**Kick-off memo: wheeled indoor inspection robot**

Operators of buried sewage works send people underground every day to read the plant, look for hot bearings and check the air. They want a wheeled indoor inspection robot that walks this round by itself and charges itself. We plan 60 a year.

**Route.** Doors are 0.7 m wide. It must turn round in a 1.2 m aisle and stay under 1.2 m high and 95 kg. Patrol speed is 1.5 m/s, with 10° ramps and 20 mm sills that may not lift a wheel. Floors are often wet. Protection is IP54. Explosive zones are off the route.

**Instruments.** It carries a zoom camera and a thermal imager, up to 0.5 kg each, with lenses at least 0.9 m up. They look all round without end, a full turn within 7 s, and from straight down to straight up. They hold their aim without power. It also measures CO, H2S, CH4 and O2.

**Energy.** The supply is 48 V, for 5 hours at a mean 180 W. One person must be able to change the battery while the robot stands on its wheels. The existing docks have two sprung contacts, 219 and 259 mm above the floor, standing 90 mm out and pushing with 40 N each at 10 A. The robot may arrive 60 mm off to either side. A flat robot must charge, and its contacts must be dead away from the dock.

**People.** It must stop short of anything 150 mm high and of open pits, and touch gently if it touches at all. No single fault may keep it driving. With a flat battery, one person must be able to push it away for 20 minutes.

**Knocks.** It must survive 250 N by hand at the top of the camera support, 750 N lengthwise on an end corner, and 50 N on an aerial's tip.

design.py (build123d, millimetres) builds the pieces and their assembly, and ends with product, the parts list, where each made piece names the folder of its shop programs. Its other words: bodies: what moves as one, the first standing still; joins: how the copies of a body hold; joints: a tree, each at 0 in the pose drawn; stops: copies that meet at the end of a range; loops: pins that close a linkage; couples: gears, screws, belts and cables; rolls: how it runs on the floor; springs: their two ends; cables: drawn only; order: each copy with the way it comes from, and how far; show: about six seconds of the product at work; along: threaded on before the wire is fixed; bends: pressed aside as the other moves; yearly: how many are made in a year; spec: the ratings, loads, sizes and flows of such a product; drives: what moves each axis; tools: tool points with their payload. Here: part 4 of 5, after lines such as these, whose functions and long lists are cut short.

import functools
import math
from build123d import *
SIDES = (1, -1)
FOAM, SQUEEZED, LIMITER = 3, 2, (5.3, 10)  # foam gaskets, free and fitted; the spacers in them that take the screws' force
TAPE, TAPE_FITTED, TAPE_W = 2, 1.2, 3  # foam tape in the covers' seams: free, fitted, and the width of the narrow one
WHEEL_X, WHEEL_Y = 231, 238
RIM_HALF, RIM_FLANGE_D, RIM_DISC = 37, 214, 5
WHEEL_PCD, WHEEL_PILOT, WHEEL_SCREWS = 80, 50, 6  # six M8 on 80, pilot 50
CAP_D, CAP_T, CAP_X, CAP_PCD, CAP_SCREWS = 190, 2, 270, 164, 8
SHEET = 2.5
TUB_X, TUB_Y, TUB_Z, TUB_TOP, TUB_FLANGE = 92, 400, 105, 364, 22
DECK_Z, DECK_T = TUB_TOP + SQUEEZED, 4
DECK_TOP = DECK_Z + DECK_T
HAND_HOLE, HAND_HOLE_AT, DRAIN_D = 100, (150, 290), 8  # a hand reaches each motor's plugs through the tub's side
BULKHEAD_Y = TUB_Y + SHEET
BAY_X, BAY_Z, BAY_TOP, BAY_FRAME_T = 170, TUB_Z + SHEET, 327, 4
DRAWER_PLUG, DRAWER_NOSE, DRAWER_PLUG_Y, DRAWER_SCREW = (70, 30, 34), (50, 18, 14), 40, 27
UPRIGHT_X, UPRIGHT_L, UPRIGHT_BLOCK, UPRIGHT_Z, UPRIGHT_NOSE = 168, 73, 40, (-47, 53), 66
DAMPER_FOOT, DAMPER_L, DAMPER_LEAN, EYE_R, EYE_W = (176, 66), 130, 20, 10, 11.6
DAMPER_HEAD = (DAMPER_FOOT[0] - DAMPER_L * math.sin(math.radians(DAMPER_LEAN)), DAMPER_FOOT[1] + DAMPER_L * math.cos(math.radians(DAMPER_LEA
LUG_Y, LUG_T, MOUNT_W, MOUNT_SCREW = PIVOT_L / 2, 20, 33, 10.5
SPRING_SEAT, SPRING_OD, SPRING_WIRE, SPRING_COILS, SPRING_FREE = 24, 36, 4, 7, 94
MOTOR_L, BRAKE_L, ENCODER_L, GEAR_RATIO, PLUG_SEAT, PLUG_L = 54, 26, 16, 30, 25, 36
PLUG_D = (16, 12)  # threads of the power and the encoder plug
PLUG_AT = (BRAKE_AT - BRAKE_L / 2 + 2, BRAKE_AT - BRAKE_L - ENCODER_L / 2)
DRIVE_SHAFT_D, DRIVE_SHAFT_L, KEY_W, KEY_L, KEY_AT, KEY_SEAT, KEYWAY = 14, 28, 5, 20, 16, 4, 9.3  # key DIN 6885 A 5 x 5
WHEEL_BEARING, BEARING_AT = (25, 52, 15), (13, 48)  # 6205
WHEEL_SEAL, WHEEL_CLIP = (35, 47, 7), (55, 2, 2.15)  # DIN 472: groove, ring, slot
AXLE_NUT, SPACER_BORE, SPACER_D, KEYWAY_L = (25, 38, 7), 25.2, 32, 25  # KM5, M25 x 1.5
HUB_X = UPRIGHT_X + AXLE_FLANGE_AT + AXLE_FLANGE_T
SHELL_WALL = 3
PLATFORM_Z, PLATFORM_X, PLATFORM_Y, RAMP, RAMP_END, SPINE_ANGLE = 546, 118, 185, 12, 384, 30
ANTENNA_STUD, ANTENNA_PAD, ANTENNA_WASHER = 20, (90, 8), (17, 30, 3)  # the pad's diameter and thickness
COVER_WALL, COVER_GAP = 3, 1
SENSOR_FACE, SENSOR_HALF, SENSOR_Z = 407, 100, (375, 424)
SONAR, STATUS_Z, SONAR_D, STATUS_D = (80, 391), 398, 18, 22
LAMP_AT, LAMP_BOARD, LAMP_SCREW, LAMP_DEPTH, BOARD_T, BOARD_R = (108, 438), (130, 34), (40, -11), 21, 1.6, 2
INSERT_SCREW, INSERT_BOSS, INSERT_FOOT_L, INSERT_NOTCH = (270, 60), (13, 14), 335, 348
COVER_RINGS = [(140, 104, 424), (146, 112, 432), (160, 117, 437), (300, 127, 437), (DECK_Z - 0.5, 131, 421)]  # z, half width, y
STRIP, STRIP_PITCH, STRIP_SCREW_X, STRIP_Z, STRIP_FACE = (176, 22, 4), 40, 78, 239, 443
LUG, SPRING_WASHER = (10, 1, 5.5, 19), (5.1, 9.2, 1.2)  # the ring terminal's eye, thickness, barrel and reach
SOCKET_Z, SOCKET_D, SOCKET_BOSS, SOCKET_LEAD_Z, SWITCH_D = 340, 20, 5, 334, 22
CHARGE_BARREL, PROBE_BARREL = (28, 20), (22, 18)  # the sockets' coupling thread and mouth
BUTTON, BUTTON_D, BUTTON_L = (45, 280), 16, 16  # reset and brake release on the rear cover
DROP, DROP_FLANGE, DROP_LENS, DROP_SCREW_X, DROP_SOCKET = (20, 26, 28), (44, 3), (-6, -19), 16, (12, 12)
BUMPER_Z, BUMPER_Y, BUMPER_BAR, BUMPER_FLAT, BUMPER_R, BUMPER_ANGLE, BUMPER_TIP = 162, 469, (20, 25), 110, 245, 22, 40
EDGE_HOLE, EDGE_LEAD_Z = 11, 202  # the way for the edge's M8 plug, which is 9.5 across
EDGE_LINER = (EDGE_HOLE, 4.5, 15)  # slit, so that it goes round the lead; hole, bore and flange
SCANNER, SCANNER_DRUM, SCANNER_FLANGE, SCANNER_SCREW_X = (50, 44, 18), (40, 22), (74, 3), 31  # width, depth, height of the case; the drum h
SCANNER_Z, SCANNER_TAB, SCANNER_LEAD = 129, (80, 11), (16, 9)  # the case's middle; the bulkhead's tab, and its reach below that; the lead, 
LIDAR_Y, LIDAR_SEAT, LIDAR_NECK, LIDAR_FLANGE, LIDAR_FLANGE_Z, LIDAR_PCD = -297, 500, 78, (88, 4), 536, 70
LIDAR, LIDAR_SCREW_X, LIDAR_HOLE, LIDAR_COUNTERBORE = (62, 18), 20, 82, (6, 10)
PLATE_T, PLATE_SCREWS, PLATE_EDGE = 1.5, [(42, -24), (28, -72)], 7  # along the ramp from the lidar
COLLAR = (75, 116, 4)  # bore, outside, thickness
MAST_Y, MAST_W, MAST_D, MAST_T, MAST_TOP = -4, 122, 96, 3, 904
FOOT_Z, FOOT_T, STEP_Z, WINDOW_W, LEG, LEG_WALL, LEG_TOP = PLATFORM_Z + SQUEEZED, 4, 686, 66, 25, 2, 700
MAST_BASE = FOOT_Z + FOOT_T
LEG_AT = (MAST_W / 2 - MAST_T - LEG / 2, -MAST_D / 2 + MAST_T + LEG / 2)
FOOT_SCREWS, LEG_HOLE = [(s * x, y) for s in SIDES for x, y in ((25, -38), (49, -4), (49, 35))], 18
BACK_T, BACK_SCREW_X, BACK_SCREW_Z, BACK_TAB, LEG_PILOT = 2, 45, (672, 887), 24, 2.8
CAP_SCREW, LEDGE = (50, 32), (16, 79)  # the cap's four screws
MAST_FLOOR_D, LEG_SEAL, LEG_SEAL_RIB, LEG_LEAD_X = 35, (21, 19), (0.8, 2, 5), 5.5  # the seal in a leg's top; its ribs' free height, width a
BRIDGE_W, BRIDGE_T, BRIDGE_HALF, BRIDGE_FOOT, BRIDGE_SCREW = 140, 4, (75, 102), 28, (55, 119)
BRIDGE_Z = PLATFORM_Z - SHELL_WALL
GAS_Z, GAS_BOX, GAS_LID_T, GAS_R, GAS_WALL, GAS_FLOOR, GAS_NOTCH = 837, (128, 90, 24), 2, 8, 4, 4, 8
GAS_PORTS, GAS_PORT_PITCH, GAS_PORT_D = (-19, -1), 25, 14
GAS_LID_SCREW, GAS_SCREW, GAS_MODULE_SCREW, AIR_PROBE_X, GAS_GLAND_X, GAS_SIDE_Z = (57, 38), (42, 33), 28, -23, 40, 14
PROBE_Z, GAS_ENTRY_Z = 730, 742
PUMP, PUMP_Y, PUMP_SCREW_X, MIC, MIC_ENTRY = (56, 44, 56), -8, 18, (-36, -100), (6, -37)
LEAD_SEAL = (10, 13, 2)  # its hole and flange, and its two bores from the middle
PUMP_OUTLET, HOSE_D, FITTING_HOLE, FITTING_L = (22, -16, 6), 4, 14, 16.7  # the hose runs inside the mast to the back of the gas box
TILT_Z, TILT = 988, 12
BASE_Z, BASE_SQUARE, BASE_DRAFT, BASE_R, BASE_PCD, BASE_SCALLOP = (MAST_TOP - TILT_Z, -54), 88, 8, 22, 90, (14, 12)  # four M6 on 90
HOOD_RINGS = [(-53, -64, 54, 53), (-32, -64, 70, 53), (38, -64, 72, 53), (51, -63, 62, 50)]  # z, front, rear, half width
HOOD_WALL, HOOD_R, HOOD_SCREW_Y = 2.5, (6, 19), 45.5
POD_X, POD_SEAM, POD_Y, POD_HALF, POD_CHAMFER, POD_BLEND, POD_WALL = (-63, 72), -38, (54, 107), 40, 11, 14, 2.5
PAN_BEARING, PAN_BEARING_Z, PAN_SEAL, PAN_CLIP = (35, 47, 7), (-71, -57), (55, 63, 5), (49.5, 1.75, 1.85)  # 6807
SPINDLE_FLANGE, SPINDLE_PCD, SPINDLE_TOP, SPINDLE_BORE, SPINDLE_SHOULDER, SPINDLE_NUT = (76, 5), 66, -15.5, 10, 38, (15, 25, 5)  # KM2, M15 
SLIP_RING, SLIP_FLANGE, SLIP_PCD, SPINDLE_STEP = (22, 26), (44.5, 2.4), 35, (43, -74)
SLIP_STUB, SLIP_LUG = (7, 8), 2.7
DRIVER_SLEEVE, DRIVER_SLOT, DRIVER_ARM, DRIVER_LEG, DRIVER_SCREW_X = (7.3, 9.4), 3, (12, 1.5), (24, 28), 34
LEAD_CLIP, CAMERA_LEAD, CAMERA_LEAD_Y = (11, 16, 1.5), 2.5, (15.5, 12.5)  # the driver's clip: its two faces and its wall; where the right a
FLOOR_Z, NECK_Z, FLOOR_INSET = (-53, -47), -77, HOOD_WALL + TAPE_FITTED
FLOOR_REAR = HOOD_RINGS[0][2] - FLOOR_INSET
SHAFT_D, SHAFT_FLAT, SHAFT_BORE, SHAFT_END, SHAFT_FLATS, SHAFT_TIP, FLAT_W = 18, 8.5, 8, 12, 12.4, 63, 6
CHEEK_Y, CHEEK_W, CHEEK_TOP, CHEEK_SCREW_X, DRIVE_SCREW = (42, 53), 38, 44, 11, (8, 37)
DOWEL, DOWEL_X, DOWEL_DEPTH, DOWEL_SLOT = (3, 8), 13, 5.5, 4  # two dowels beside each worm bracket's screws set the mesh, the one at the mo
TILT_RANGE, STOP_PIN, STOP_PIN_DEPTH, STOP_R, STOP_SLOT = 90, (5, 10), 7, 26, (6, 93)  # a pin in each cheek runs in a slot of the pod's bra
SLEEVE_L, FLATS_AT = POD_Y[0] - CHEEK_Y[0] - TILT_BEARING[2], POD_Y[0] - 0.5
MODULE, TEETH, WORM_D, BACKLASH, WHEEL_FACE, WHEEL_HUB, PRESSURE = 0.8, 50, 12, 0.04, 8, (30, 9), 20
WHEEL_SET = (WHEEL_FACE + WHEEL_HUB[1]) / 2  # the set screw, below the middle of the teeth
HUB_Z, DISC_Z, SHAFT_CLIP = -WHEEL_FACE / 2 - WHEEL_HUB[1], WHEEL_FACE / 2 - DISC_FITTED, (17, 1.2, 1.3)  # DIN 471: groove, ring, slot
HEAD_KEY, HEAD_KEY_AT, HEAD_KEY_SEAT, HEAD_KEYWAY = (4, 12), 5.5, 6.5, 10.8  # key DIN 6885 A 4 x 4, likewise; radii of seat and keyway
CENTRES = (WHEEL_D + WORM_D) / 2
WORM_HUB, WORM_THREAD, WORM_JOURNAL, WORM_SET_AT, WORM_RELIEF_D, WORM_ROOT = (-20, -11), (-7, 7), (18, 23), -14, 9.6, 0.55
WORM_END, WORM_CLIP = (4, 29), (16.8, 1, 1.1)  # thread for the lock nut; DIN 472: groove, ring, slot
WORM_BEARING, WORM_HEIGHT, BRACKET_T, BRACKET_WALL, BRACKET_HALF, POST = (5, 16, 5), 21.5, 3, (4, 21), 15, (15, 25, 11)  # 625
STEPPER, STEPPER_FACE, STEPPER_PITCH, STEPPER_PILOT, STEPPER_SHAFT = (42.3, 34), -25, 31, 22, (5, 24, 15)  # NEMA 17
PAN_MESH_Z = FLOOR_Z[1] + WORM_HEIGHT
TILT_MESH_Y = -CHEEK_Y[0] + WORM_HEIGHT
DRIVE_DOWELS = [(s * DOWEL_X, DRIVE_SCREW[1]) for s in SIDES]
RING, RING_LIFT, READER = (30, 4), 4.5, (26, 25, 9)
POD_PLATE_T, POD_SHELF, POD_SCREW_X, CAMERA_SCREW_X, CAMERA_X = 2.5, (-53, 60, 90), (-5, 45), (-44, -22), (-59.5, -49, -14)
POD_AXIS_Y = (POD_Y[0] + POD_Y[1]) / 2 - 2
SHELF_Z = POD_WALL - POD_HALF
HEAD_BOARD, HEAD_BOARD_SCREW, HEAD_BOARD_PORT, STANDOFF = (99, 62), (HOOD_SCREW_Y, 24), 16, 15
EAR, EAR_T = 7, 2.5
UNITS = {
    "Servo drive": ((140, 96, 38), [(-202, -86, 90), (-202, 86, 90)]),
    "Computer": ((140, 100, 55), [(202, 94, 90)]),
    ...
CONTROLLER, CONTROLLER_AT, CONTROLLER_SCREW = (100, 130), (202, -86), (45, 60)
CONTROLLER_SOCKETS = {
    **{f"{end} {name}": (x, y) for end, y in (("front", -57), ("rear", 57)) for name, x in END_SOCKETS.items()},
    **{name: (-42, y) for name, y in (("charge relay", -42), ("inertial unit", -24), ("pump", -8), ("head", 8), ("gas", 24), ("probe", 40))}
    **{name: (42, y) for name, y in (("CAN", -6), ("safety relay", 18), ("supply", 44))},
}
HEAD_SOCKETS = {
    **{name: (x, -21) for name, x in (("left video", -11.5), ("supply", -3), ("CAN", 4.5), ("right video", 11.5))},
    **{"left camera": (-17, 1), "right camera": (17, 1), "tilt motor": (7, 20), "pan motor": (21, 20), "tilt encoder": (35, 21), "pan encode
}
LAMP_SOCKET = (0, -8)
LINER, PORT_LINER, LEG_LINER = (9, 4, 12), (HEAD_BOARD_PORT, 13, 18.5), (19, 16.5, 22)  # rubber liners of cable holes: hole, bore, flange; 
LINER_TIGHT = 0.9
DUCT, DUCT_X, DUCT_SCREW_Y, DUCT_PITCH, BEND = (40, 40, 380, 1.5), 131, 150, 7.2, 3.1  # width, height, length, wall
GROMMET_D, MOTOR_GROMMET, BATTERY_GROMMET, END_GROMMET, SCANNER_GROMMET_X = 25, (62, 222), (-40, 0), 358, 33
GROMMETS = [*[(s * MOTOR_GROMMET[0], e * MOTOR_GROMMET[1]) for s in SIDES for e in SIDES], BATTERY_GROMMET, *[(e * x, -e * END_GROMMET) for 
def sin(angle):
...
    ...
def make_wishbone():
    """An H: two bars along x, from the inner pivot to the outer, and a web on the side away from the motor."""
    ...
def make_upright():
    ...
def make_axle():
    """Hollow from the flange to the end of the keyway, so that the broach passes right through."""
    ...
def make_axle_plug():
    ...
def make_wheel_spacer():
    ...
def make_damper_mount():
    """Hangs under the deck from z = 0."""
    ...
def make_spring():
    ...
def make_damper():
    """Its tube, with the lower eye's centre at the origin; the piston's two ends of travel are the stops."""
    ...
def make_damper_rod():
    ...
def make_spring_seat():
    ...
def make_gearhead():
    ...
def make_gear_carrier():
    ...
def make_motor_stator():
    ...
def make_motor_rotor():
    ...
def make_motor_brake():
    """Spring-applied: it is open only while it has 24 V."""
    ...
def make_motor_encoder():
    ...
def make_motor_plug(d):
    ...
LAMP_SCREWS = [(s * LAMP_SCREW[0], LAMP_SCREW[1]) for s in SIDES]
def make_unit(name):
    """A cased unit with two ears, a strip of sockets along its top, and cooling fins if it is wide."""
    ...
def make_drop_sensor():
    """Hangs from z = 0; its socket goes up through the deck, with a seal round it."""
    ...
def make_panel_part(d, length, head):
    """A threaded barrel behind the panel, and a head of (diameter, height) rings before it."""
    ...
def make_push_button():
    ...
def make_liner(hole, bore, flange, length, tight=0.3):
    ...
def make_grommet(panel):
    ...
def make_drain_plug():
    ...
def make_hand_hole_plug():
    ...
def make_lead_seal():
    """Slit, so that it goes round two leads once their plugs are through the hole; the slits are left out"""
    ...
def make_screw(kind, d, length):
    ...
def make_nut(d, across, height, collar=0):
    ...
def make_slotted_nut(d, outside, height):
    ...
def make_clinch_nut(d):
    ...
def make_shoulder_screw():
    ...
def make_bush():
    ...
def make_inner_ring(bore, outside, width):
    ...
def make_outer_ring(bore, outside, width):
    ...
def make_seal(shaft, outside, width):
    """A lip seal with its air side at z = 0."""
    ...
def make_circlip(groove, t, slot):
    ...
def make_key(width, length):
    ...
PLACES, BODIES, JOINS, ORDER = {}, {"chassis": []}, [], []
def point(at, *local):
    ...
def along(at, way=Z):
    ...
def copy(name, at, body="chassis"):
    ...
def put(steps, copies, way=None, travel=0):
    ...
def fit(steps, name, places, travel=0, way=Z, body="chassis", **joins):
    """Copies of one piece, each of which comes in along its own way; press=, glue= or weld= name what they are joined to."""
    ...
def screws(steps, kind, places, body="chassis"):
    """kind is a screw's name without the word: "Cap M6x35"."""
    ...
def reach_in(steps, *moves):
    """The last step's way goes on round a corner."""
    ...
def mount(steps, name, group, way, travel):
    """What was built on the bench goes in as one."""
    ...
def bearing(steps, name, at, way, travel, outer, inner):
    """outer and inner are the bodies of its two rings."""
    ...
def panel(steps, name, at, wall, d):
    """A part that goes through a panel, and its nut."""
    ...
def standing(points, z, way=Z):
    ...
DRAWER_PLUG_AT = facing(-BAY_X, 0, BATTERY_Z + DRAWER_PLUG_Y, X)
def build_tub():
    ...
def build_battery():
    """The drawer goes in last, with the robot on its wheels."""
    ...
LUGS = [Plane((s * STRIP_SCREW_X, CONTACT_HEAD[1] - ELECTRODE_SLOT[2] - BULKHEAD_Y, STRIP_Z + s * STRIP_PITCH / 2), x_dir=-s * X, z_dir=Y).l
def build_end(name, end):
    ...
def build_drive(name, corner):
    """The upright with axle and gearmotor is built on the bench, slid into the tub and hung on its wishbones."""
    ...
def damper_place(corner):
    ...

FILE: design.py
def build_deck():
    fit(ORDER, "Deck gasket", Pos(0, 0, TUB_TOP), 10)
    fit(ORDER, "Limiter", standing(DECK_SCREWS, TUB_TOP), 10)
    group = []
    deck = fit(group, "Deck", Pos(0, 0, DECK_Z))
    fit(group, "Clinch nut M5", standing(BRIDGE_SCREWS, DECK_Z, -Z), 10, press=deck)
    fit(group, "Grommet", standing(GROMMETS, DECK_TOP), 15)
    fit(group, "Damper mount", [corner * MOUNT_AT for corner in CORNERS.values()], 10, -Z)
    screws(group, "Cap M6x16", standing(MOUNT_SCREWS, DECK_TOP))
    mount(ORDER, "deck", group, Z, 40)
    screws(ORDER, "Button M5x12", standing(DECK_SCREWS, DECK_TOP))
    fit(ORDER, "Hand hole plug", [end * facing(TUB_X, e * HAND_HOLE_AT[0], HAND_HOLE_AT[1], X) for end in ENDS for e in SIDES], 15)
    for name, corner in CORNERS.items():
        at, group = damper_place(corner), []
        put(group, [copy("Damper", at, f"{name} damper"), copy("Damper rod", at, f"{name} damper rod")])
        fit(group, "Spring", at * Pos(0, 0, SPRING_SEAT), 125, -Z)
        fit(group, "Spring seat", at * Pos(0, 0, SPRING_SEAT), 45, -Z, f"{name} damper rod")
        mount(ORDER, f"{name} spring damper", group, along(corner, -Y), 80)
        fit(ORDER, "Shoulder screw", corner * facing(DAMPER_HEAD[0], LUG_Y, DAMPER_HEAD[1], -Y), 30)
        fit(ORDER, "Shoulder screw", corner * facing(DAMPER_FOOT[0], LUG_Y, DAMPER_FOOT[1], -Y), 30, body=f"{name} upright")
    fit(ORDER, "Drop sensor", [end * at for end in ENDS for at in DROPS], 20, -Z)
    screws(ORDER, "Button M4x8", DROP_SCREWS)
    fit(ORDER, "Speaker gasket", SPEAKER_AT * Pos(0, 0, DECK_TOP), 10)
    for name, (size, places) in UNITS.items():
        fit(ORDER, name, [Location((x, y, DECK_TOP), turn) for x, y, turn in places], 70)
        screws(ORDER, "Button M4x8", standing(unit_screws(name), DECK_TOP + EAR_T))
    fit(ORDER, "Cable duct", [Pos(s * DUCT_X, 0, DECK_TOP) for s in SIDES], 70)
    screws(ORDER, "Button M4x8", standing(DUCT_SCREWS, DECK_TOP + DUCT[3]))
    fit(ORDER, "Standoff", standing(CONTROLLER_SCREWS, DECK_TOP), 10)
    fit(ORDER, "Controller board", Pos(*CONTROLLER_AT, DECK_TOP + STANDOFF), 70)
    screws(ORDER, "Button M3x6", standing(CONTROLLER_SCREWS, DECK_TOP + STANDOFF + BOARD_T))
    group = []
    bridge = fit(group, "Mast bridge", MAST_AT)
    fit(group, "Clinch nut M6", [MAST_AT * at for at in standing(FOOT_SCREWS, BRIDGE_Z - BRIDGE_T, -Z)], 10, press=bridge)
    fit(group, "Leg liner", [MAST_AT * at for at in standing(LEG_HOLES, BRIDGE_Z - BRIDGE_T, -Z)], 10, press=bridge)
    mount(ORDER, "bridge", group, Z, 70)
    screws(ORDER, "Button M5x12", standing(BRIDGE_SCREWS, DECK_TOP + BRIDGE_T))
    fit(ORDER, "Lidar bracket", Location(), 70)
    screws(ORDER, "Button M4x8", standing(LIDAR_SCREWS, DECK_TOP + MAST_T))


MAST_AT = Pos(0, MAST_Y)
GAS_AT = MAST_AT * facing(0, -MAST_D / 2, GAS_Z, -Y)
PROBE_AT = MAST_AT * facing(0, -MAST_D / 2, PROBE_Z, -Y)


def build_covers():
    for name, end in zip(("front", "rear"), ENDS):
        for side, at in LAMP_PLACES.items():
            group = []
            housing = fit(group, f"{side} lamp housing", end * at)
            fit(group, f"{side} lens", end * at * Pos(0, 0, -COVER_WALL), 30, -Z, glue=housing)
            fit(group, "Lamp board", end * at * Pos(0, 0, -LAMP_DEPTH - BOARD_T), 20, -Z)
            screws(group, "Tapping 2.9x9.5", [end * at * place for place in standing(LAMP_SCREWS, -LAMP_DEPTH - BOARD_T, -Z)])
            mount(ORDER, f"{name} {side.lower()} lamp", group, Z, 140)
        group = []
        middle = fit(group, "Sensor panel", end)
        for s in SIDES:
            panel(group, "Sonar", end * facing(s * SONAR[0], -SENSOR_FACE, SONAR[1], -Y), COVER_WALL, SONAR_D)
        panel(group, "Status lamp", end * facing(0, -SENSOR_FACE, STATUS_Z, -Y), COVER_WALL, STATUS_D)
        mount(ORDER, f"{name} sensor panel", group, Z, 140)
        screws(ORDER, "Button M4x8", [end * at for at in standing(BAND_SCREWS, DECK_TOP + COVER_WALL)])
        fit(ORDER, "Band seal", end, 210, -Y, glue=middle)
    group = []
    shell = fit(group, "Top shell", Location())
    for k, at in enumerate(BLOCKS):
        block = fit(group, "Shell block", at, 30, -X, glue=shell)
        fit(group, "Insert", BLOCK_SCREWS[2 * k : 2 * k + 2], 12, press=block)
    fit(group, "Lidar plate", RAMP_AT, 10)
    screws(group, "Button M3x10", [RAMP_AT * at for at in standing(PLATE_HOLES, PLATE_T)])
    fit(group, "Lock nut M3", [RAMP_AT * at for at in standing(PLATE_HOLES, -SHELL_WALL, -Z)], 10)
    fit(group, "Lidar collar", RAMP_AT * Pos(0, 0, -SHELL_WALL - COLLAR[2]), 15, -Z, glue=shell)
    for side, seat in zip(("Left", "Right"), SEATS):
        fit(group, f"{side} antenna pad", Pos(*seat), 30, -Z, glue=shell)
        put(group, [copy("Antenna base", Pos(*seat)), copy("Antenna", Pos(*seat))], Z, 30)
        fit(group, "Washer M16", Pos(*seat) * facing(0, 0, -SHELL_WALL - ANTENNA_PAD[1], -Z), 20)
        fit(group, "Panel nut M16", Pos(*seat) * facing(0, 0, -SHELL_WALL - ANTENNA_PAD[1] - ANTENNA_WASHER[2], -Z), 20)
    fit(group, "Stop button", [Pos(*seat) for seat in SEATS[2:]], 50)
    fit(group, "Panel nut M16", [facing(x, y, z - SHELL_WALL, -Z) for x, y, z in SEATS[2:]], 45)
    fit(group, "Microphone", Pos(*MIC, PLATFORM_Z), 20)
    fit(group, "Large washer", facing(*MIC, PLATFORM_Z - SHELL_WALL, -Z), 15)
    fit(group, "Nut M8", facing(*MIC, PLATFORM_Z - SHELL_WALL - 2, -Z), 15)
    mount(ORDER, "shell", group, Z, 200)
    screws(ORDER, "Button M5x12", [at * Pos(0, 0, DECK_T) for at in BLOCK_SCREWS])
    at, group = Pos(0, LIDAR_Y, LIDAR_FLANGE_Z), []
    fit(group, "Lidar flange", Pos(0, LIDAR_Y, LIDAR_SEAT))
    fit(group, "Lidar", at, 10)
    screws(group, "Button M3x10", [at * facing(s * LIDAR_SCREW_X, 0, -LIDAR_FLANGE[1], -Z) for s in SIDES])
    mount(ORDER, "lidar", group, Z, 50)
    screws(ORDER, "Cap M3x30", [at * Pos(x, y, -LIDAR_COUNTERBORE[1]) for x, y in circle(LIDAR_PCD, 3, 90)])


def build_side_inserts():
    """They close the bay once the leads of lidar, mast and head are plugged in."""
    for name, end in zip(("left", "right"), ENDS):
        group, bosses = [], [end * at for at in standing([(INSERT_SCREW[0], s * INSERT_SCREW[1]) for s in SIDES], DECK_TOP, -Z)]
        cover = fit(group, "Side insert", end)
        fit(group, "Insert", bosses, 12, press=cover)
        fit(group, "Insert seal", end, 100, glue=cover)
        mount(ORDER, f"{name} side insert", group, along(end, X), 60)
        screws(ORDER, "Button M5x12", [at * Pos(0, 0, DECK_T) for at in bosses])


def build_mast():
    group = []
    foot = fit(group, "Mast foot", MAST_AT * Pos(0, 0, BRIDGE_Z))
    legs = fit(group, "Mast leg", [MAST_AT * Pos(s * LEG_AT[0], LEG_AT[1], MAST_BASE) for s in SIDES], 20, weld=foot)
    channel = fit(group, "Mast channel", MAST_AT, 110, -Y, weld=[foot, *legs])
    floor = fit(group, "Mast floor", MAST_AT * Pos(0, 0, STEP_Z - BACK_T), 90, Y, weld=[channel, *legs])
    for side, s in (("left", 1), ("right", -1)):
        at, bench = MAST_AT * Pos(s * CAP_SCREW[0], 0, MAST_TOP - 2 * MAST_T), []
        ledge = fit(bench, "Mast ledge", at, weld=channel)
        fit(bench, "Clinch nut M5", [at * facing(0, e * CAP_SCREW[1], 0, -Z) for e in SIDES], 10, press=ledge)
        mount(group, f"{side} ledge", bench, Z, 15)
    cap = fit(group, "Mast cap", MAST_AT * Pos(0, 0, MAST_TOP), 40)
    screws(group, "Button M5x12", [MAST_AT * at for at in standing(four(*CAP_SCREW), MAST_TOP)])  # low heads: the pods swing over them
    fit(group, "Clinch nut M4", [GAS_AT * at for at in standing(four(*GAS_SCREW), -MAST_T, -Z)], 10, press=channel)
    fit(group, "Clinch nut M4", [MAST_AT * facing(s * BACK_SCREW_X, MAST_D / 2 - BACK_T - MAST_T, BACK_SCREW_Z[1], -Y) for s in SIDES], 10, press=cap)
    reach_in(group, -Z * 30, Y * 40)
    fit(group, "Lead seal", MAST_AT * Pos(*MIC_ENTRY, MAST_BASE), 15, press=foot)
    fit(group, "Cable liner", MAST_AT * facing(GAS_GLAND_X, -MAST_D / 2, GAS_ENTRY_Z, -Y), 10, press=channel)
    fit(group, "Cable liner", MAST_AT * Pos(*HOSE_AT, STEP_Z), 10, press=floor)
    fit(group, "Sampling pump", MAST_AT * Pos(0, PUMP_Y, MAST_BASE), 90, Y)
    screws(group, "Sunk M4x16", [MAST_AT * facing(s * PUMP_SCREW_X, PUMP_Y, BRIDGE_Z, -Z) for s in SIDES])
    socket = panel(group, "Probe socket", PROBE_AT, MAST_T, SOCKET_D)
    fit(group, "Probe insert", PROBE_AT, 10, press=socket)
    fit(group, "Long dust cap", PROBE_AT, 20, press=socket)
    box, (width, height, depth) = [], GAS_BOX
    fit(box, "Gas box", GAS_AT)
    fit(box, "Gas module", GAS_AT * Pos(0, 0, GAS_FLOOR), 30)
    screws(box, "Button M3x6", [GAS_AT * at for at in standing(GAS_MODULE_SCREWS, GAS_FLOOR + 3)])
    fit(box, "Hose fitting", GAS_AT * facing(PUMP_OUTLET[0], 0, 0, -Z), 10)
    fit(box, "Air probe", GAS_AT * facing(AIR_PROBE_X, -height / 2, GAS_SIDE_Z, -Y), 15)
    fit(box, "Gland", GAS_AT * facing(GAS_GLAND_X, -height / 2, GAS_SIDE_Z, -Y), 15)
    mount(group, "gas box", box, -Y, 30)
    screws(group, "Button M4x10", [GAS_AT * at for at in standing(four(*GAS_SCREW), GAS_FLOOR)])
    lid = fit(group, "Gas lid", GAS_AT * Pos(0, 0, depth), 10)
    screws(group, "Button M3x8", [GAS_AT * at for at in standing(four(*GAS_LID_SCREW), depth + GAS_LID_T)])
    fit(group, "Gas filter", [GAS_AT * at for at in standing(GAS_CELLS, depth + GAS_LID_T)], 10, glue=lid)
    fit(ORDER, "Mast gasket", MAST_AT * Pos(0, 0, PLATFORM_Z), 10)
    mount(ORDER, "mast", group, Z, 60)
    screws(ORDER, "Cap M6x20", [MAST_AT * at for at in standing([(x, y) for x, y in FOOT_SCREWS if y > LEG_AT[1]], MAST_BASE)])
    screws(ORDER, "Cap M6x20", [MAST_AT * at for at in standing([(x, y) for x, y in FOOT_SCREWS if y < LEG_AT[1]], MAST_BASE)])
    reach_in(ORDER, Z * 50, -Y * 60)  # these two go in through the window


HEAD_AT = Pos(0, MAST_Y, TILT_Z)
PODS_AT = HEAD_AT * Rot(0, TILT, 0)
# z along each wheel's axis from the face that its drive stands on, x toward its worm
PAN_AT = HEAD_AT * Plane((0, 0, FLOOR_Z[1]), x_dir=Y, z_dir=Z).location
TILT_AT = HEAD_AT * Plane((0, -CHEEK_Y[0], 0), x_dir=Z, z_dir=Y).location
CHEEKS = [HEAD_AT * Rot(0, 0, turn) * facing(0, -CHEEK_Y[0], 0, -Y) for turn in (0, 180)]
WORMS = {}


def build_worm_drive(steps, name, at, turned_by, base):
    """Bracket, motor and worm slide up to the wheel and are dowelled to their base; both motors lie toward the head's front."""
    side, group, body = (1 if along(at, Y)[0] < 0 else -1), [], f"{name} worm"
    bracket = at * Pos(CENTRES, 0) * Rot(0, 0, -90 * side)
    WORMS[name] = axis = bracket * Plane((0, 0, WORM_HEIGHT), x_dir=-side * Y, z_dir=X).location
    worm, motor = axis * Rot(0, 0, -TEETH * turned_by), axis * Pos(0, 0, STEPPER_FACE)
    seat = fit(group, "Worm bracket", bracket, body="head")
    outer, inner = bearing(group, "Worm bearing", axis * Pos(0, 0, WORM_JOURNAL[0]), -Z, 50, "head", body)
    JOINS.append([outer, seat, "press"])
    fit(group, "Worm circlip", axis * Pos(0, 0, WORM_JOURNAL[0] - WORM_CLIP[1]), 15, -Z, "head")
    bench = []
    put(bench, [copy("Stepper", motor, "head"), copy("Stepper rotor", worm * Pos(0, 0, STEPPER_FACE), body)])
    fit(bench, "Worm", worm, 25, body=body, press=inner)
    screws(bench, "Set M3x4", worm * facing(0, WORM_D / 2, WORM_SET_AT, Y), body)
    mount(group, f"{name} motor", bench, along(axis, -Z), 50)
    fit(group, "Lock nut M4", worm * Pos(0, 0, WORM_JOURNAL[1]), 12, body=body)
    screws(group, "Button M3x8", [motor * place for place in standing(four(STEPPER_PITCH / 2, STEPPER_PITCH / 2), BRACKET_WALL[0])], "head")
    mount(steps, f"{name} drive", group, along(at, X), 50)
    fit(steps, "Dowel", [at * Pos(y, x, BRACKET_T - DOWEL[1]) for x, y in DRIVE_DOWELS], 12, body="head", press=base)
    screws(steps, "Button M3x8", [at * Pos(DRIVE_SCREW[1], s * DRIVE_SCREW[0], BRACKET_T) for s in SIDES], "head")


def fit_key(steps, at, body):
    fit(steps, "Head key", at * Plane((HEAD_KEY_SEAT, 0, -HEAD_KEY_AT), x_dir=Z, z_dir=X).location, 20, body=body)


def fit_hub(steps, at, body, travel, way=Z):
    fit(steps, "Clutch hub", at, travel, way, body)
    screws(steps, "Set M3x4", at * facing(0, -SHAFT_FLAT - 4, -WHEEL_SET, -Y), body)


def build_pan_clutch(steps):
    """The spindle's nut sets the spring."""
    at = PAN_AT * Pos(0, 0, WORM_HEIGHT)
    fit_key(steps, at, "chassis")
    fit_hub(steps, at, "chassis", 30)
    fit(steps, "Worm wheel", at, 20)
    fit(steps, "Disc spring", at * Pos(0, 0, DISC_Z), 10)
    fit(steps, "Spindle nut", at * Pos(0, 0, WHEEL_FACE / 2), 10)


def build_tilt_clutch(steps):
    """The hub is pressed home against the spring while its circlip goes on."""
    at = TILT_AT * Rot(0, 0, TILT) * Pos(0, 0, WORM_HEIGHT)
    fit(steps, "Shaft circlip", at * Pos(0, 0, WHEEL_FACE / 2), 55, -Z, "pods")
    fit(steps, "Disc spring", at * Pos(0, 0, DISC_Z), 55, -Z, "pods")
    fit_key(steps, at, "pods")
    fit(steps, "Worm wheel", at, 55, -Z, "pods")
    fit_hub(steps, at, "pods", 55, -Z)
    fit(steps, "Shaft circlip", at * Pos(0, 0, HUB_Z - SHAFT_CLIP[1]), 35, -Z, "pods")


def fit_reader(steps, at):
    fit(steps, "Encoder reader", at, 20, Y, "head")
    screws(steps, "Button M3x8", [at * Pos(s * DRIVE_SCREW[0], DRIVE_SCREW[1], BRACKET_T) for s in SIDES], "head")


def build_cheek(at):
    group = []
    cheek = fit(group, "Cheek", at, body="head")
    outer, inner = bearing(group, "Tilt bearing", at, -Z, 15, "head", "pods")
    JOINS.append([outer, cheek, "press"])
    fit(group, "Tilt seal", at * facing(0, 0, CHEEK_Y[1] - CHEEK_Y[0], -Z), 10, -Z, "head", press=cheek)
    fit(group, "Stop pin", at * Pos(0, STOP_R, CHEEK_Y[1] - CHEEK_Y[0] - STOP_PIN_DEPTH), 12, body="head", press=cheek)
    for s in SIDES:
        fit(group, "Cheek seal", at * facing(s * (CHEEK_W + TAPE) / 2, FLOOR_Z[1], CHEEK_Y[1] - TAPE_W / 2 - CHEEK_Y[0], Y), 10, s * X, "head", glue=cheek)
    return group, cheek, inner


def build_pod(steps, side, s, camera, window):
    fit(steps, "Tilt sleeve", PODS_AT * facing(0, s * (POD_Y[0] - SLEEVE_L), 0, s * Y), 20, body="pods")
    group = []
    bracket = fit(group, f"{side} pod bracket", PODS_AT, body="pods")
    fit(group, "Clinch nut M3", [PODS_AT * Pos(x, s * POD_AXIS_Y, SHELF_Z + POD_PLATE_T) for x in POD_SCREW_X], 10, body="pods", press=bracket)
    fit(group, "Pod seal", PODS_AT * facing(0, s * (POD_Y[0] + POD_PLATE_T + FOAM / 2) + FOAM / 2, 0, -Y), 45, -s * Z, "pods", glue=bracket)
    fit(group, camera, PODS_AT * Pos(0, s * POD_AXIS_Y), 60, s * Y, "pods")
    screws(group, "Sunk M3x8", [PODS_AT * facing(x, s * POD_AXIS_Y, SHELF_Z, -Z) for x in CAMERA_SCREW_X], "pods")
    mount(steps, f"{side.lower()} camera", group, s * Y, 20)
    fit(steps, "Thin nut M12", PODS_AT * facing(0, s * (POD_Y[0] + POD_PLATE_T), 0, s * Y), 50, body="pods")
    group = []
    cover = fit(group, f"{side} pod cover", PODS_AT, body="pods")
    bezel = fit(group, f"{side} bezel", PODS_AT, 70, -X, "pods", glue=cover)
    fit(group, window, PODS_AT * facing(POD_X[0], s * POD_AXIS_Y, 0, -X), 10, body="pods", glue=bezel)
    mount(steps, f"{side.lower()} pod", group, s * Y, 60)
    screws(steps, "Sunk M3x8", [PODS_AT * facing(x, s * POD_AXIS_Y, -POD_HALF, -Z) for x in POD_SCREW_X], "pods")

def build_head():
    head, group, foot = [], [], HEAD_AT * Pos(0, 0, BASE_Z[0])
    base = fit(head, "Head base", HEAD_AT)
    fit(head, "Pan seal", HEAD_AT * facing(0, 0, BASE_Z[1], -Z), 10, -Z, press=base)
    spindle = fit(head, "Spindle", HEAD_AT, 75, -Z)
    screws(head, "Sunk M3x12", [foot * facing(x, y, 0, -Z) for x, y in circle(SPINDLE_PCD, 4)])
    screws(head, "Cap M6x25", [foot * at for at in standing(circle(BASE_PCD, 4, 45), BASE_SCALLOP[1])])  # tight in the base, they are the head's studs
    floor = fit(group, "Head floor", HEAD_AT, body="head")
    fit(group, "Hood seal", HEAD_AT, 15, body="head", glue=floor)
    rings = [bearing(group, "Pan bearing", HEAD_AT * Pos(0, 0, PAN_BEARING_Z[1]), -Z, 35, "head", "chassis")]
    fit(group, "Pan spacer", HEAD_AT * Pos(0, 0, PAN_BEARING_Z[0] + PAN_BEARING[2]), 25, -Z)
    rings.append(bearing(group, "Pan bearing", HEAD_AT * Pos(0, 0, PAN_BEARING_Z[0]), -Z, 20, "head", "chassis"))
    fit(group, "Pan circlip", HEAD_AT * Pos(0, 0, PAN_BEARING_Z[0] - PAN_CLIP[1]), 15, -Z, "head")
    JOINS.extend(join for outer, inner in rings for join in ([outer, floor, "press"], [inner, spindle, "press"]))
    mount(head, "head floor", group, Z, 70)
    fit(head, "Pan washer", HEAD_AT * Pos(0, 0, PAN_BEARING_Z[1] + PAN_BEARING[2]), 40)
    fit(head, "Encoder ring", PAN_AT * Pos(0, 0, RING_LIFT), 35)
    build_pan_clutch(head)
    fit_reader(head, PAN_AT * Rot(0, 0, 90))
    build_worm_drive(head, "pan", PAN_AT, 0, floor)
    put(head, [copy("Slip ring", foot), copy("Slip ring rotor", foot, "head")], -Z, 40)  # its plugs come straight up out of the spindle, one after another
    screws(head, "Button M3x8", [foot * at for at in standing(circle(SLIP_PCD, 3), -SLIP_FLANGE[1], -Z)])
    fit(head, "Slip ring driver", HEAD_AT, 60, body="head")
    screws(head, "Button M3x8", HEAD_AT * Pos(DRIVER_SCREW_X, 0, FLOOR_Z[1] + BRACKET_T), "head")
    (frame, carrier, near), (cheek, _, far), group = build_cheek(CHEEKS[0]), build_cheek(CHEEKS[1]), []
    shaft = fit(group, "Tilt shaft", TILT_AT * Pos(0, 0, CHEEK_Y[0]) * Rot(0, 0, TILT), body="pods", press=[near, far])
    build_tilt_clutch(group)
    fit(group, "Encoder ring", CHEEKS[1] * facing(0, 0, -RING_LIFT, -Z), 40, -Z, "pods", glue=shaft)
    mount(frame, "tilt shaft", group, Y, 30)
    build_worm_drive(frame, "tilt", TILT_AT, TILT, carrier)
    fit_reader(cheek, CHEEKS[1] * Rot(0, 180, 0))
    mount(frame, "far cheek", cheek, Y, 30)
    mount(head, "tilt frame", frame, Z, 70)
    screws(head, "Sunk M3x12", [HEAD_AT * at for at in standing(four(CHEEK_SCREW_X, HOOD_SCREW_Y), FLOOR_Z[0], -Z)], "head")
    at = HEAD_AT * facing(CHEEK_W / 2, 0, 0, X)
    fit(head, "Standoff", [at * Pos(x, y) for x, y in four(*HEAD_BOARD_SCREW)], 10, body="head")
    board = fit(head, "Head board", at * Pos(0, 0, STANDOFF), 30, body="head")
    fit(head, "Port liner", at * Pos(0, 0, STANDOFF + BOARD_T), 10, body="head", press=board)
    screws(head, "Button M3x6", [at * Pos(x, y, STANDOFF + BOARD_T) for x, y in four(*HEAD_BOARD_SCREW)], "head")
    build_pod(head, "Left", -1, "Zoom camera", "Glass window")
    build_pod(head, "Right", 1, "Thermal camera", "Germanium window")
    fit(head, "Hood", HEAD_AT, 110, body="head")
    screws(head, "Sunk M3x16", [HEAD_AT * Pos(0, s * HOOD_SCREW_Y, HOOD_RINGS[-1][0]) for s in SIDES], "head")
    mount(ORDER, "head", head, Z, 30)
    fit(ORDER, "Lock nut M6", [foot * at for at in standing(circle(BASE_PCD, 4, 45), -MAST_T, -Z)], 14)
    reach_in(ORDER, -Z * 30, Y * 110)
    for k, (x, y) in enumerate(LEG_HOLES, 1):
        fit(ORDER, "Leg seal", MAST_AT * Pos(x, y, LEG_TOP), 25, press=f"Mast leg-{k}")
        reach_in(ORDER, Y * 110)
    fit(ORDER, "Mast back", MAST_AT, 80, Y)
    screws(ORDER, "Button M4x8", [MAST_AT * facing(s * BACK_SCREW_X, MAST_D / 2, BACK_SCREW_Z[1], Y) for s in SIDES])
    screws(ORDER, "Tapping 3.5x6.5", [MAST_AT * facing(s * LEG_AT[0], LEG_AT[1] + LEG / 2 + BACK_T, BACK_SCREW_Z[0], Y) for s in SIDES])


def build_wheel(name, corner):
    at, body = corner * facing(WHEEL_X, 0, 0, X), f"{name} wheel"
    put(ORDER, [copy("Rim", at, body), copy("Tyre", at, body)], along(at), 130)
    screws(ORDER, "Cap M8x16", [at * Pos(x, y, HUB_X + RIM_DISC - WHEEL_X) for x, y in circle(WHEEL_PCD, WHEEL_SCREWS)], body)
    fit(ORDER, "Wheel cap", at * Pos(0, 0, CAP_X - WHEEL_X), 40, body=body)
    screws(ORDER, "Button M4x8", [at * Pos(x, y, CAP_X + CAP_T - WHEEL_X) for x, y in circle(CAP_PCD, CAP_SCREWS, 180 / CAP_SCREWS)], body)


build_tub()
for name, end in zip(("Front", "Rear"), ENDS):
    build_end(name, end)
for name, corner in CORNERS.items():
    build_drive(name, corner)
build_deck()
build_covers()
build_mast()
build_head()
build_side_inserts()
for name, corner in CORNERS.items():
    build_wheel(name, corner)
build_battery()


def placed(name, piece):
    return [at * piece for at in PLACES[name]]



CABLES, LANES, ENTRIES = [], {}, {}


def cable(d, *corners, finish="black rubber", bend=BEND):
    """Straight from corner to corner, with bends of so many diameters' radius; a body's name says what carries the corners after it."""
    body, way = "chassis", []
    for corner in corners:
        if isinstance(corner, str):
            body = corner
        else:
            way.append((body, Vector(*corner)))
    runs = [(b - a).normalized() for (_, a), (_, b) in zip(way, way[1:])]
    through = [(*way[0], runs[0])]
    for (body, at), before, after in zip(way[1:], runs, runs[1:]):
        setback = bend * d * tan(before.get_angle(after) / 2)
        through += [(body, at - before * setback, before), (body, at + after * setback, after)] if setback > 0.1 else [(body, at, after)]
    through.append((*way[-1], runs[-1]))
    CABLES.append({"d": d, "finish": finish, "through": [[body, [round(v, 2) for v in at], [round(v, 4) for v in run]] for body, at, run in through]})


def arch(d, start, end, level, **look):
    """From one upright end to another, level between them."""
    cable(d, *start, (*start[-1][:2], level), (*end[-1][:2], level), *end[::-1], **look)


def entry(side, y, d):
    """The nearest free place at which a cable drops into a duct."""
    taken = ENTRIES.setdefault(side, [])
    y = next(at for step in range(99) for at in (y + step, y - step) if all(abs(at - other) > (d + width) / 2 for other, width in taken))
    taken.append((y, d))
    return y


def ducted(d, side, start, end, over=0, **look):
    """Along the first free lane of the left (1) or right (-1) duct. An upright end arches over to it, a level one slopes down."""
    upright = [len(part) == 1 or math.dist(part[-2][:2], part[-1][:2]) < 0.01 for part in (start, end)]
    ys = [entry(side, part[-1][1], d) if arched else part[-1][1] for part, arched in zip((start, end), upright)]
    lane = next(k for k in range(99) if all(b < min(ys) - DUCT_PITCH or a > max(ys) + DUCT_PITCH for a, b in LANES.setdefault((side, k), [])))
    LANES[side, lane].append(sorted(ys))
    x, z, bend, ways = side * (DUCT_X + (lane % 5 - 2) * DUCT_PITCH), DECK_TOP + 10 + lane // 5 * DUCT_PITCH, BEND * d + 1, []
    for part, arched, y in zip((start, end), upright, ys):
        level = max(z + 2 * bend, DECK_TOP + DUCT[1] + bend, over, *[part[-1][2] + bend] * (len(part) == 1))
        ways.append([*part, *[(*part[-1][:2], level), (x, y, level)] * arched, (x, y, z)])
    cable(d, *ways[0], *ways[1][::-1], **look)


def on(name, offset=0, k=0):
    """A socket on top of a unit, so far along its strip."""
    (length, width, height), places = UNITS[name]
    x, y, turn = places[k]
    return [(x + offset * cos(turn), y + offset * sin(turn), DECK_TOP + height)]


def controller(name):
    return [point(Pos(*CONTROLLER_AT, DECK_TOP + STANDOFF + BOARD_T), *CONTROLLER_SOCKETS[name])]


def up_through(x, y, *corners):
    """Ends below the deck, and comes up through a grommet at x, y."""
    return [*corners, (x, y, corners[-1][2]), (x, y, DECK_TOP)]


def from_end(end, grommet, *corners):
    """Ends on the front bulkhead or cover, or the rear's."""
    return [point(end, *corner) for corner in up_through(grommet[0], grommet[1] - END_GROMMET, *corners)]


def socket_lead(end):
    return from_end(end, (0, -6), point(SOCKET_AT, 0, 0, -14), point(SOCKET_AT, 0, 0, -28))


def battery_lead(y, grommet):
    """Rises from the drawer's plug and runs in under the bay's roof; grommet is its offset in the deck's hole."""
    start, level = point(DRAWER_PLUG_AT, y, DRAWER_PLUG[1] / 2, 12), BAY_TOP - 8
    return up_through(BATTERY_GROMMET[0] + grommet[0], BATTERY_GROMMET[1] + grommet[1], start, (*start[:2], level))


def down_leg(x, y, *corners):
    """Comes down one of the mast's legs, to below the bridge."""
    return [*[point(MAST_AT, *corner) for corner in corners], (x, y + MAST_Y, LEG_TOP), (x, y + MAST_Y, BRIDGE_Z - 20)]


def run_power():
    red = {"finish": "#b02018 rubber"}
    plus, fuse, level = battery_lead(12, (-2, 4)), on("Fuse holder", -14), 423
    cable(7, *plus, (*plus[-1][:2], level), (DUCT_X, entry(1, 12, 7), level), (*fuse[0][:2], level), *fuse, **red)  # across the left duct
    ducted(7, -1, battery_lead(-12, (-2, -4)), on("Terminal block", -23))
    ducted(7, -1, on("Terminal block", 1), on("Servo drive", -60), 466)
    arch(7, on("Terminal block", 9), on("Servo drive", 50, 1), 446)
    for side, grommet, unit in ((1, 4.5, on("Fuse holder", 4)), (-1, -4.5, on("Terminal block", -15))):
        ducted(7, side, from_end(ENDS[1], (-grommet, 3), (-grommet, 26 - COVER_RINGS[3][2], STRIP_Z)), unit, **red)
    arch(7, on("Terminal block", -7), on("Contactor", 14), 455, **red)
    arch(7, on("Contactor", -14), on("Contactor", -14, 1), 455, **red)
    ducted(7, -1, on("Contactor", 4, 1), on("Servo drive", 60), 475, **red)
    arch(7, on("Contactor", 16, 1), on("Servo drive", 60, 1), 484, **red)
    for name, slot, level in (("Converter 24 V", 29, 432), ("Converter 12 V", 20, 442)):
        arch(5, on("Terminal block", slot), on(name, -26), level, **red)
    for s, terminal, level in zip(SIDES, (10, -20), (446, 441)):
        arch(3, on("Precharge resistor", s * 14), on("Contactor", terminal, 1), level, **red)


def run_charging():
    red = {"finish": "#b02018 rubber"}
    for s, lug, look in zip(SIDES, LUGS, (red, {})):
        x, y, z = point(lug, LUG[3], 0, LUG[2] / 2)
        strip = from_end(ENDS[0], (s * 5, 3), (x, y, z), (s * 22, y, z), (s * 2.5, y, STRIP_Z + s * 2.5), (s * 2.5, -TUB_Y + 8, STRIP_Z + s * 2.5))
        arch(4, strip, on("Charge relay", -20 + s * 4), 452 + s * 4, **look)
        arch(4, on("Charge relay", -2 + s * 4), on("Charge diode", 18 + s * 4), 426 + s * 3, **look)
    arch(5, socket_lead(ENDS[0]), on("Charge diode", -22), 420, **red)
    ducted(7, 1, on("Charge diode", -12), on("Fuse holder", 15), **red)
    ducted(7, -1, on("Charge diode", 0), on("Terminal block", -31))


def run_motors():
    for name, corner in CORNERS.items():
        at, rear = corner * facing(UPRIGHT_X, 0, 0, X), name.startswith("rear")
        s, e = (1 if name.endswith("left") else -1), (1 if rear else -1)
        for d, plug, shift, finish in ((7, PLUG_AT[0], 4, "#e07018 rubber"), (5, PLUG_AT[1], -4, "#308040 rubber")):
            top, (x, y) = point(at, 0, PLUG_SEAT + PLUG_L, plug), (s * MOTOR_GROMMET[0], e * (MOTOR_GROMMET[1] + shift))
            slack = [f"{name} upright", top, (*top[:2], top[2] + 20), "chassis", ((top[0] + x) / 2, y + e * 45, 290), (x, y, DECK_Z - 25), (x, y, DECK_TOP)]
            ducted(d, -1, slack, on("Servo drive", e * (20 + 12 * s + 1.5 * shift), rear), 436 + 8 * s + shift, finish=finish)


def run_stop_circuit():
    yellow, slots = {"finish": "#d8b818 rubber"}, (on("Safety relay", 32.5 - 5 * k) for k in range(14))
    arch(4, on("Converter 24 V", 24), next(slots), 462, **yellow)
    for x, y, z in SEATS[2:]:
        ducted(4, 1, [(x, y, z - 38), (x, y, z - 40)], next(slots), 440, **yellow)
    for end in ENDS:
        edge = [(0, -BUMPER_Y - BUMPER_BAR[0] / 2, BUMPER_Z), (0, -BULKHEAD_Y - 16, BUMPER_Z), (0, -BULKHEAD_Y - 16, EDGE_LEAD_Z), (0, -TUB_Y + 12, EDGE_LEAD_Z)]
        ducted(4, 1, from_end(end, (-5.5, -3), *edge), next(slots), **yellow)
        x, y = SCANNER_LEAD[0], -BULKHEAD_Y - SCANNER_LEAD[1]
        scanner = [(x, y, SCANNER_Z + SCANNER[2] / 2), (x, y, BUMPER_Z), (5, y - 4, EDGE_LEAD_Z), (5, -TUB_Y + 12, EDGE_LEAD_Z)]
        ducted(4, 1, from_end(end, (SCANNER_GROMMET_X, 0), *scanner), next(slots), 430, **yellow)
    for s, at, grommet, unit in zip(SIDES, BUTTONS.values(), ((5.5, -3), (0, 7.5)), (next(slots), on("Buffer battery", 28))):
        (x, y, z), behind, hole = point(at, 0, 0, -BUTTON_L), -BULKHEAD_Y - 7, (s * 5, SOCKET_LEAD_Z - 3)
        ducted(3, s, from_end(ENDS[1], grommet, (x, y, z), (x, behind, z), (hole[0], behind, hole[1]), (hole[0], -TUB_Y + 12, hole[1])), unit, 440 * (s < 0), **yellow)
    ducted(4, -1, next(slots), on("Buffer battery", 18), 447, **yellow)
    ducted(3, 1, next(slots), controller("safety relay"), **yellow)
    for k, s in enumerate(SIDES):
        ducted(4, -1, next(slots), on("Servo drive", s * 48, k), 452 + 5 * k, **yellow)
        ducted(3, -1, on("Buffer battery", 8 - 8 * k), on("Servo drive", -50 + 25 * k, k), 446, **yellow)
    for k in range(2):
        arch(3, next(slots), on("Contactor", -5, k), 464 + 4 * k, **yellow)


def run_signals():
    grey, blue = {"finish": "grey rubber"}, {"finish": "#2858a8 rubber"}
    ducted(5, 1, on("Converter 24 V", 4), controller("supply"), 430)
    ducted(4, 1, on("Converter 12 V", 24), on("Computer", 62))
    ducted(4, 1, on("Converter 12 V", 10), on("Router", 36))
    ducted(4, 1, on("Loudspeaker"), on("Computer", 50))
    ducted(5, 1, on("Router", 24), on("Computer", 36), **blue)
    ducted(5, 1, [(0, LIDAR_Y, LIDAR_FLANGE_Z), (0, LIDAR_Y, LIDAR_SEAT - 20)], on("Router", 12), **blue)
    ducted(5, -1, socket_lead(ENDS[1]), on("Router", -22), **blue)
    for (x, y, z), slot in zip(SEATS, (0, -36)):
        arch(3, [(x, y, z - ANTENNA_STUD)], on("Router", slot), 465)
    ducted(4, 1, controller("CAN"), on("Computer", 22), **grey)
    arch(4, on("Computer", -40), on("Servo drive", -40, 1), 462, **grey)
    arch(4, on("Servo drive", -60, 1), on("Servo drive", 22), 462, **grey)
    arch(4, on("Servo drive", 34), battery_lead(28, (6, 0)), 452, **grey)
    arch(3, controller("inertial unit"), on("Inertial unit"), 440, **grey)
    arch(4, controller("charge relay"), on("Charge relay", 16), 456, **grey)
    for name, end in zip(("front", "rear"), ENDS):
        for s, side in zip(SIDES, ("left", "right") if name == "front" else ("right", "left")):
            lamp = end * LAMP_PLACES["Left" if s > 0 else "Right"] * Pos(*LAMP_SOCKET, -LAMP_DEPTH - BOARD_T)
            ducted(3, 1, [point(lamp, 0, 0, 0), point(lamp, 0, 0, -18)], controller(f"{name} {side} lamp"))
            ducted(3, 1, [point(end, s * SONAR[0], y, SONAR[1]) for y in (36 - SENSOR_FACE, -343 + 2 * s)], controller(f"{name} {side} sonar"))
            ducted(3, 1, [point(end * DROPS[s < 0], 0, 0, DROP_SOCKET[1])], controller(f"{name} {side} drop"))
        ducted(3, 1, [point(end, x, y, STATUS_Z) for x, y in ((0, 24 - SENSOR_FACE), (0, -372), (60 * along(end, X)[0], -366))], controller(f"{name} status lamp"))


def run_mast():
    (leg_x, leg_y), front, (entry_x, entry_y) = LEG_AT, -MAST_D / 2, MIC_ENTRY
    for s, unit, level, finish in ((1, controller("head"), 470, "black rubber"), (-1, on("Computer", -58), 478, "#2858a8 rubber")):
        x = s * LEG_LEAD_X - leg_x
        arch(4, down_leg(x, leg_y, (4 * s, 0, MAST_TOP), (4 * s, 0, MAST_TOP - 50), (x, leg_y, LEG_TOP + 50)), unit, level, finish=finish)
    module, gland = (GAS_PORTS[0] + GAS_MODULE_SCREW + 4, GAS_PORTS[1] - 14, GAS_FLOOR + 2.5), front - GAS_SIDE_Z
    inside = [point(MAST_AT.inverse() * GAS_AT, *corner) for corner in (module, (GAS_GLAND_X, module[1], GAS_SIDE_Z))]
    arch(4, down_leg(leg_x - LEG_LEAD_X, leg_y, *inside, (GAS_GLAND_X, gland, GAS_ENTRY_Z), (GAS_GLAND_X, leg_y, GAS_ENTRY_Z)), controller("gas"), 462)
    cable(1.5, *[point(GAS_AT, AIR_PROBE_X, y, z) for y, z in ((6 - GAS_BOX[1] / 2, GAS_SIDE_Z), (GAS_PORTS[1] - 24, GAS_SIDE_Z), (GAS_PORTS[1] - 24, GAS_FLOOR + 3))])
    arch(4, down_leg(leg_x + LEG_LEAD_X, leg_y, (0, front + 14, PROBE_Z), (0, front + 38, PROBE_Z), (leg_x + LEG_LEAD_X, front + 38, PROBE_Z + 28), (leg_x + LEG_LEAD_X, leg_y, PROBE_Z + 6)), controller("probe"), 454)
    below, pump_top = BRIDGE_Z - 20, MAST_BASE + PUMP[2]
    (x, y), z = HOSE_AT, pump_top + PUMP_OUTLET[2]
    hose = [(x, y, z), (x, y, LEG_TOP), (x, 0, LEG_TOP + 45), (x, 0, GAS_Z), (x, front + FITTING_L, GAS_Z)]
    cable(HOSE_D, *[point(MAST_AT, *corner) for corner in hose], finish="#70a8d8 rubber", bend=5)
    hook = [(-22, PUMP_Y - 16, pump_top), (-22, PUMP_Y - 16, pump_top + 11), (entry_x + LEAD_SEAL[2], entry_y, pump_top + 11), (entry_x + LEAD_SEAL[2], entry_y, below)]
    arch(3, [point(MAST_AT, *corner) for corner in hook], controller("pump"), 486)
    z, (x, y) = PLATFORM_Z + 25, (entry_x - LEAD_SEAL[2], entry_y + MAST_Y)
    arch(3, [(MIC[0], MIC[1] + 28, z), (MIC[0], MIC[1] + 39, z), (x - 16, y - 16, z), (x, y, z), (x, y, below)], on("Computer", -50), 494)


def run_head():
    board = CHEEK_W / 2 + STANDOFF + BOARD_T

    def to_board(d, name, *corners, slack=()):
        """Passes the board's edge or port, and hooks back into its socket within the hood's mouth."""
        rear, (y, z) = FLOOR_REAR - 2, HEAD_SOCKETS[name]
        hook = [(rear, *at) for at in (corners[-1][1:], *slack, (y, z))]
        cable(d, *[c if isinstance(c, str) else point(HEAD_AT, *c) for c in (*corners, *hook, (board, y, z))])

    top, under_shaft = BASE_Z[0] + SLIP_RING[1] + SLIP_STUB[1], -SHAFT_D / 2 - 2.2
    for d, name, y in ((2, "supply", 1.3), (2.5, "left video", -1.2)):
        to_board(d, name, "head", (-1.6, y, top), (-1.6, y, under_shaft), (13, y, under_shaft), (25, y, -2.5))
    to_board(3, "pan motor", "head", (-50, 21, PAN_MESH_Z + STEPPER[0] / 2), (-50, 21, 40))
    to_board(3, "tilt motor", "head", (-50, TILT_MESH_Y + STEPPER[0] / 2, 40), (-50, 12, 40), (0, 12, 40))
    to_board(2.5, "pan encoder", "head", (READER[0] / 4, -22, FLOOR_Z[1] + 6))
    to_board(2.5, "tilt encoder", "head", (READER[0] / 4, CHEEK_Y[0] - 6, 22), (16, CHEEK_Y[0] - 6, 22), (16, CHEEK_Y[0] - 6, 39))
    for s, name, y, turn in zip(SIDES, ("right camera", "left camera"), CAMERA_LEAD_Y, (23.6, 21.5)):  # on the axis from the pod to the window, then fast in the clip
        pod = [point(Rot(0, TILT, 0), *corner) for corner in ((CAMERA_X[2], s * POD_AXIS_Y, 0), (0, s * POD_AXIS_Y, 0), (0, s * SHAFT_TIP, 0))]
        to_board(CAMERA_LEAD, name, "pods", *pod, "head", (0, y, 0), (turn, y, 0), (turn + 5, s * 1.4, HEAD_SOCKETS[name][1]))


run_power()
run_charging()
run_motors()
run_stop_circuit()
run_signals()
run_mast()
run_head()


if __name__ == "__main__":
    assembly = Compound(children=[
        *placed("Tub floor", make_tub_floor()),  # Tub floor
        *placed("Bay wall", make_bay_wall()),  # Bay wall
        *placed("Bay roof", make_bay_roof()),  # Bay roof
        *placed("Bay end", make_bay_end()),  # Bay end
        *placed("Bay frame", make_bay_frame()),  # Bay frame
        *placed("Glide strip", make_glide_strip()),  # Glide strip
        *placed("Drawer plug", make_drawer_plug()),  # Drawer plug
        *placed("Side plate", make_side_plate()),  # Side plate
        *placed("Bumper beam", make_bumper_beam()),  # Bumper beam
        *placed("Bulkhead", make_bulkhead()),  # Bulkhead
        *placed("Clinch nut M5", make_clinch_nut(5)),  # Clinch nut M5
        *placed("Drain plug", make_drain_plug()),  # Drain plug
        *placed("Hand hole plug", make_hand_hole_plug()),  # Hand hole plug
        *placed("Clinch nut M6", make_clinch_nut(6)),  # Clinch nut M6
        *placed("Cable liner", make_liner(*LINER, SHEET, LINER_TIGHT)),  # Cable liner
        *placed("Lead seal", make_lead_seal()),  # Lead seal
        *placed("Bulkhead grommet", make_grommet(SHEET)),  # Bulkhead grommet
        *placed("Motor boot", make_motor_boot()),  # Motor boot
        *placed("Electrode block", make_electrode_block()),  # Electrode block
        *placed("Charging strip", make_charging_strip()),  # Charging strip
        *placed("Contact post", make_contact_post()),  # Contact post
        *placed("Sunk screw M5x12", make_screw("Sunk", 5, 12)),  # Sunk screw M5x12
        *placed("Ring terminal", make_ring_terminal()),  # Ring terminal
        *placed("Spring washer", ring(*SPRING_WASHER)),  # Spring washer
        *placed("Cap screw M5x10", make_screw("Cap", 5, 10)),  # Cap screw M5x10
        *placed("Cap screw M5x16", make_screw("Cap", 5, 16)),  # Cap screw M5x16
        *placed("Drop sensor", make_drop_sensor()),  # Drop sensor
        *placed("Button screw M3x8", make_screw("Button", 3, 8)),  # Button screw M3x8
        *placed("Front cover", make_front_cover()),  # Front cover
        *placed("Socket", make_socket(*CHARGE_BARREL)),  # Socket
        *placed("Panel nut M20", make_nut(20, 24, 3)),  # Panel nut M20
        *placed("Socket insert", make_socket_insert(CHARGE_BARREL[1])),  # Socket insert
        *placed("Short dust cap", make_dust_cap(40, CHARGE_BARREL[0], 30)),  # Short dust cap
        *placed("Tapping screw 4.2x13", make_screw("Tapping", 4.2, 13)),  # Tapping screw 4.2x13
        *placed("Obstacle scanner", make_obstacle_scanner()),  # Obstacle scanner
        *placed("Bumper post", make_bumper_post()),  # Bumper post
        *placed("Cap screw M8x25", make_screw("Cap", 8, 25)),  # Cap screw M8x25
        *placed("Bumper bar", make_bumper_bar()),  # Bumper bar
        *placed("Bumper pin", make_bumper_pin()),  # Bumper pin
        *placed("Safety edge", make_safety_edge()),  # Safety edge
        *placed("Edge liner", make_liner(*EDGE_LINER, BUMPER_BAR[0])),  # Edge liner
        *placed("Bumper cap", make_bumper_cap()),  # Bumper cap
        *placed("Set screw M5x8", make_screw("Set", 5, 8)),  # Set screw M5x8
        *placed("Rear cover", make_rear_cover()),  # Rear cover
        *placed("Main switch", make_panel_part(SWITCH_D, 26, [(30, 0), (30, 5), (24, 6), (22, 16)])),  # Main switch
        *placed("Reset button", make_push_button()),  # Reset button
        *placed("Release button", make_push_button()),  # Release button
        *placed("Panel nut M22", make_nut(22, 26, 2.5)),  # Panel nut M22
        *placed("Pivot frame", make_pivot_frame()),  # Pivot frame
        *placed("Cap screw M6x35", make_screw("Cap", 6, 35)),  # Cap screw M6x35
        *placed("Upright", make_upright()),  # Upright
        *placed("Wheel bearing outer ring", make_outer_ring(*WHEEL_BEARING)),  # Wheel bearing outer ring
        *placed("Wheel bearing inner ring", make_inner_ring(*WHEEL_BEARING)),  # Wheel bearing inner ring
        *placed("Wheel spacer", make_wheel_spacer()),  # Wheel spacer
        *placed("Wheel circlip", make_circlip(*WHEEL_CLIP)),  # Wheel circlip
        *placed("Wheel seal", make_seal(*WHEEL_SEAL)),  # Wheel seal
        *placed("Axle", make_axle()),  # Axle
        *placed("Axle nut", make_slotted_nut(*AXLE_NUT)),  # Axle nut
        *placed("Axle plug", make_axle_plug()),  # Axle plug
        *placed("Gearhead", make_gearhead()),  # Gearhead
        *placed("Gear carrier", make_gear_carrier()),  # Gear carrier
        *placed("Motor stator", make_motor_stator()),  # Motor stator
        *placed("Motor rotor", make_motor_rotor()),  # Motor rotor
        *placed("Motor brake", make_motor_brake()),  # Motor brake
        *placed("Motor encoder", make_motor_encoder()),  # Motor encoder
        *placed("Key", make_key(KEY_W, KEY_L)),  # Key
        *placed("Cap screw M5x20", make_screw("Cap", 5, 20)),  # Cap screw M5x20
        *placed("Wishbone", make_wishbone()),  # Wishbone
        *placed("Bush", make_bush()),  # Bush
        *placed("Shoulder screw", make_shoulder_screw()),  # Shoulder screw
        *placed("Motor plug", make_motor_plug(PLUG_D[0])),  # Motor plug
        *placed("Encoder plug", make_motor_plug(PLUG_D[1])),  # Encoder plug
        *placed("Deck gasket", make_deck_gasket()),  # Deck gasket
        *placed("Limiter", ring(*LIMITER, SQUEEZED)),  # Limiter
        *placed("Deck", make_deck()),  # Deck
        *placed("Grommet", make_grommet(DECK_T)),  # Grommet
        *placed("Damper mount", make_damper_mount()),  # Damper mount
        *placed("Cap screw M6x16", make_screw("Cap", 6, 16)),  # Cap screw M6x16

        *placed("Button screw M5x12", make_screw("Button", 5, 12)),  # Button screw M5x12
        *placed("Damper", make_damper()),  # Damper
        *placed("Damper rod", make_damper_rod()),  # Damper rod
        *placed("Spring", make_spring()),  # Spring
        *placed("Spring seat", make_spring_seat()),  # Spring seat
        *placed("Servo drive", make_unit("Servo drive")),  # Servo drive
        *placed("Button screw M4x8", make_screw("Button", 4, 8)),  # Button screw M4x8
        *placed("Computer", make_unit("Computer")),  # Computer
        *placed("Router", make_unit("Router")),  # Router
        *placed("Safety relay", make_unit("Safety relay")),  # Safety relay
        *placed("Inertial unit", make_unit("Inertial unit")),  # Inertial unit
        *placed("Fuse holder", make_unit("Fuse holder")),  # Fuse holder
        *placed("Precharge resistor", make_unit("Precharge resistor")),  # Precharge resistor
        *placed("Contactor", make_unit("Contactor")),  # Contactor
        *placed("Converter 24 V", make_unit("Converter 24 V")),  # Converter 24 V
        *placed("Converter 12 V", make_unit("Converter 12 V")),  # Converter 12 V
        *placed("Terminal block", make_unit("Terminal block")),  # Terminal block
        *placed("Charge relay", make_unit("Charge relay")),  # Charge relay
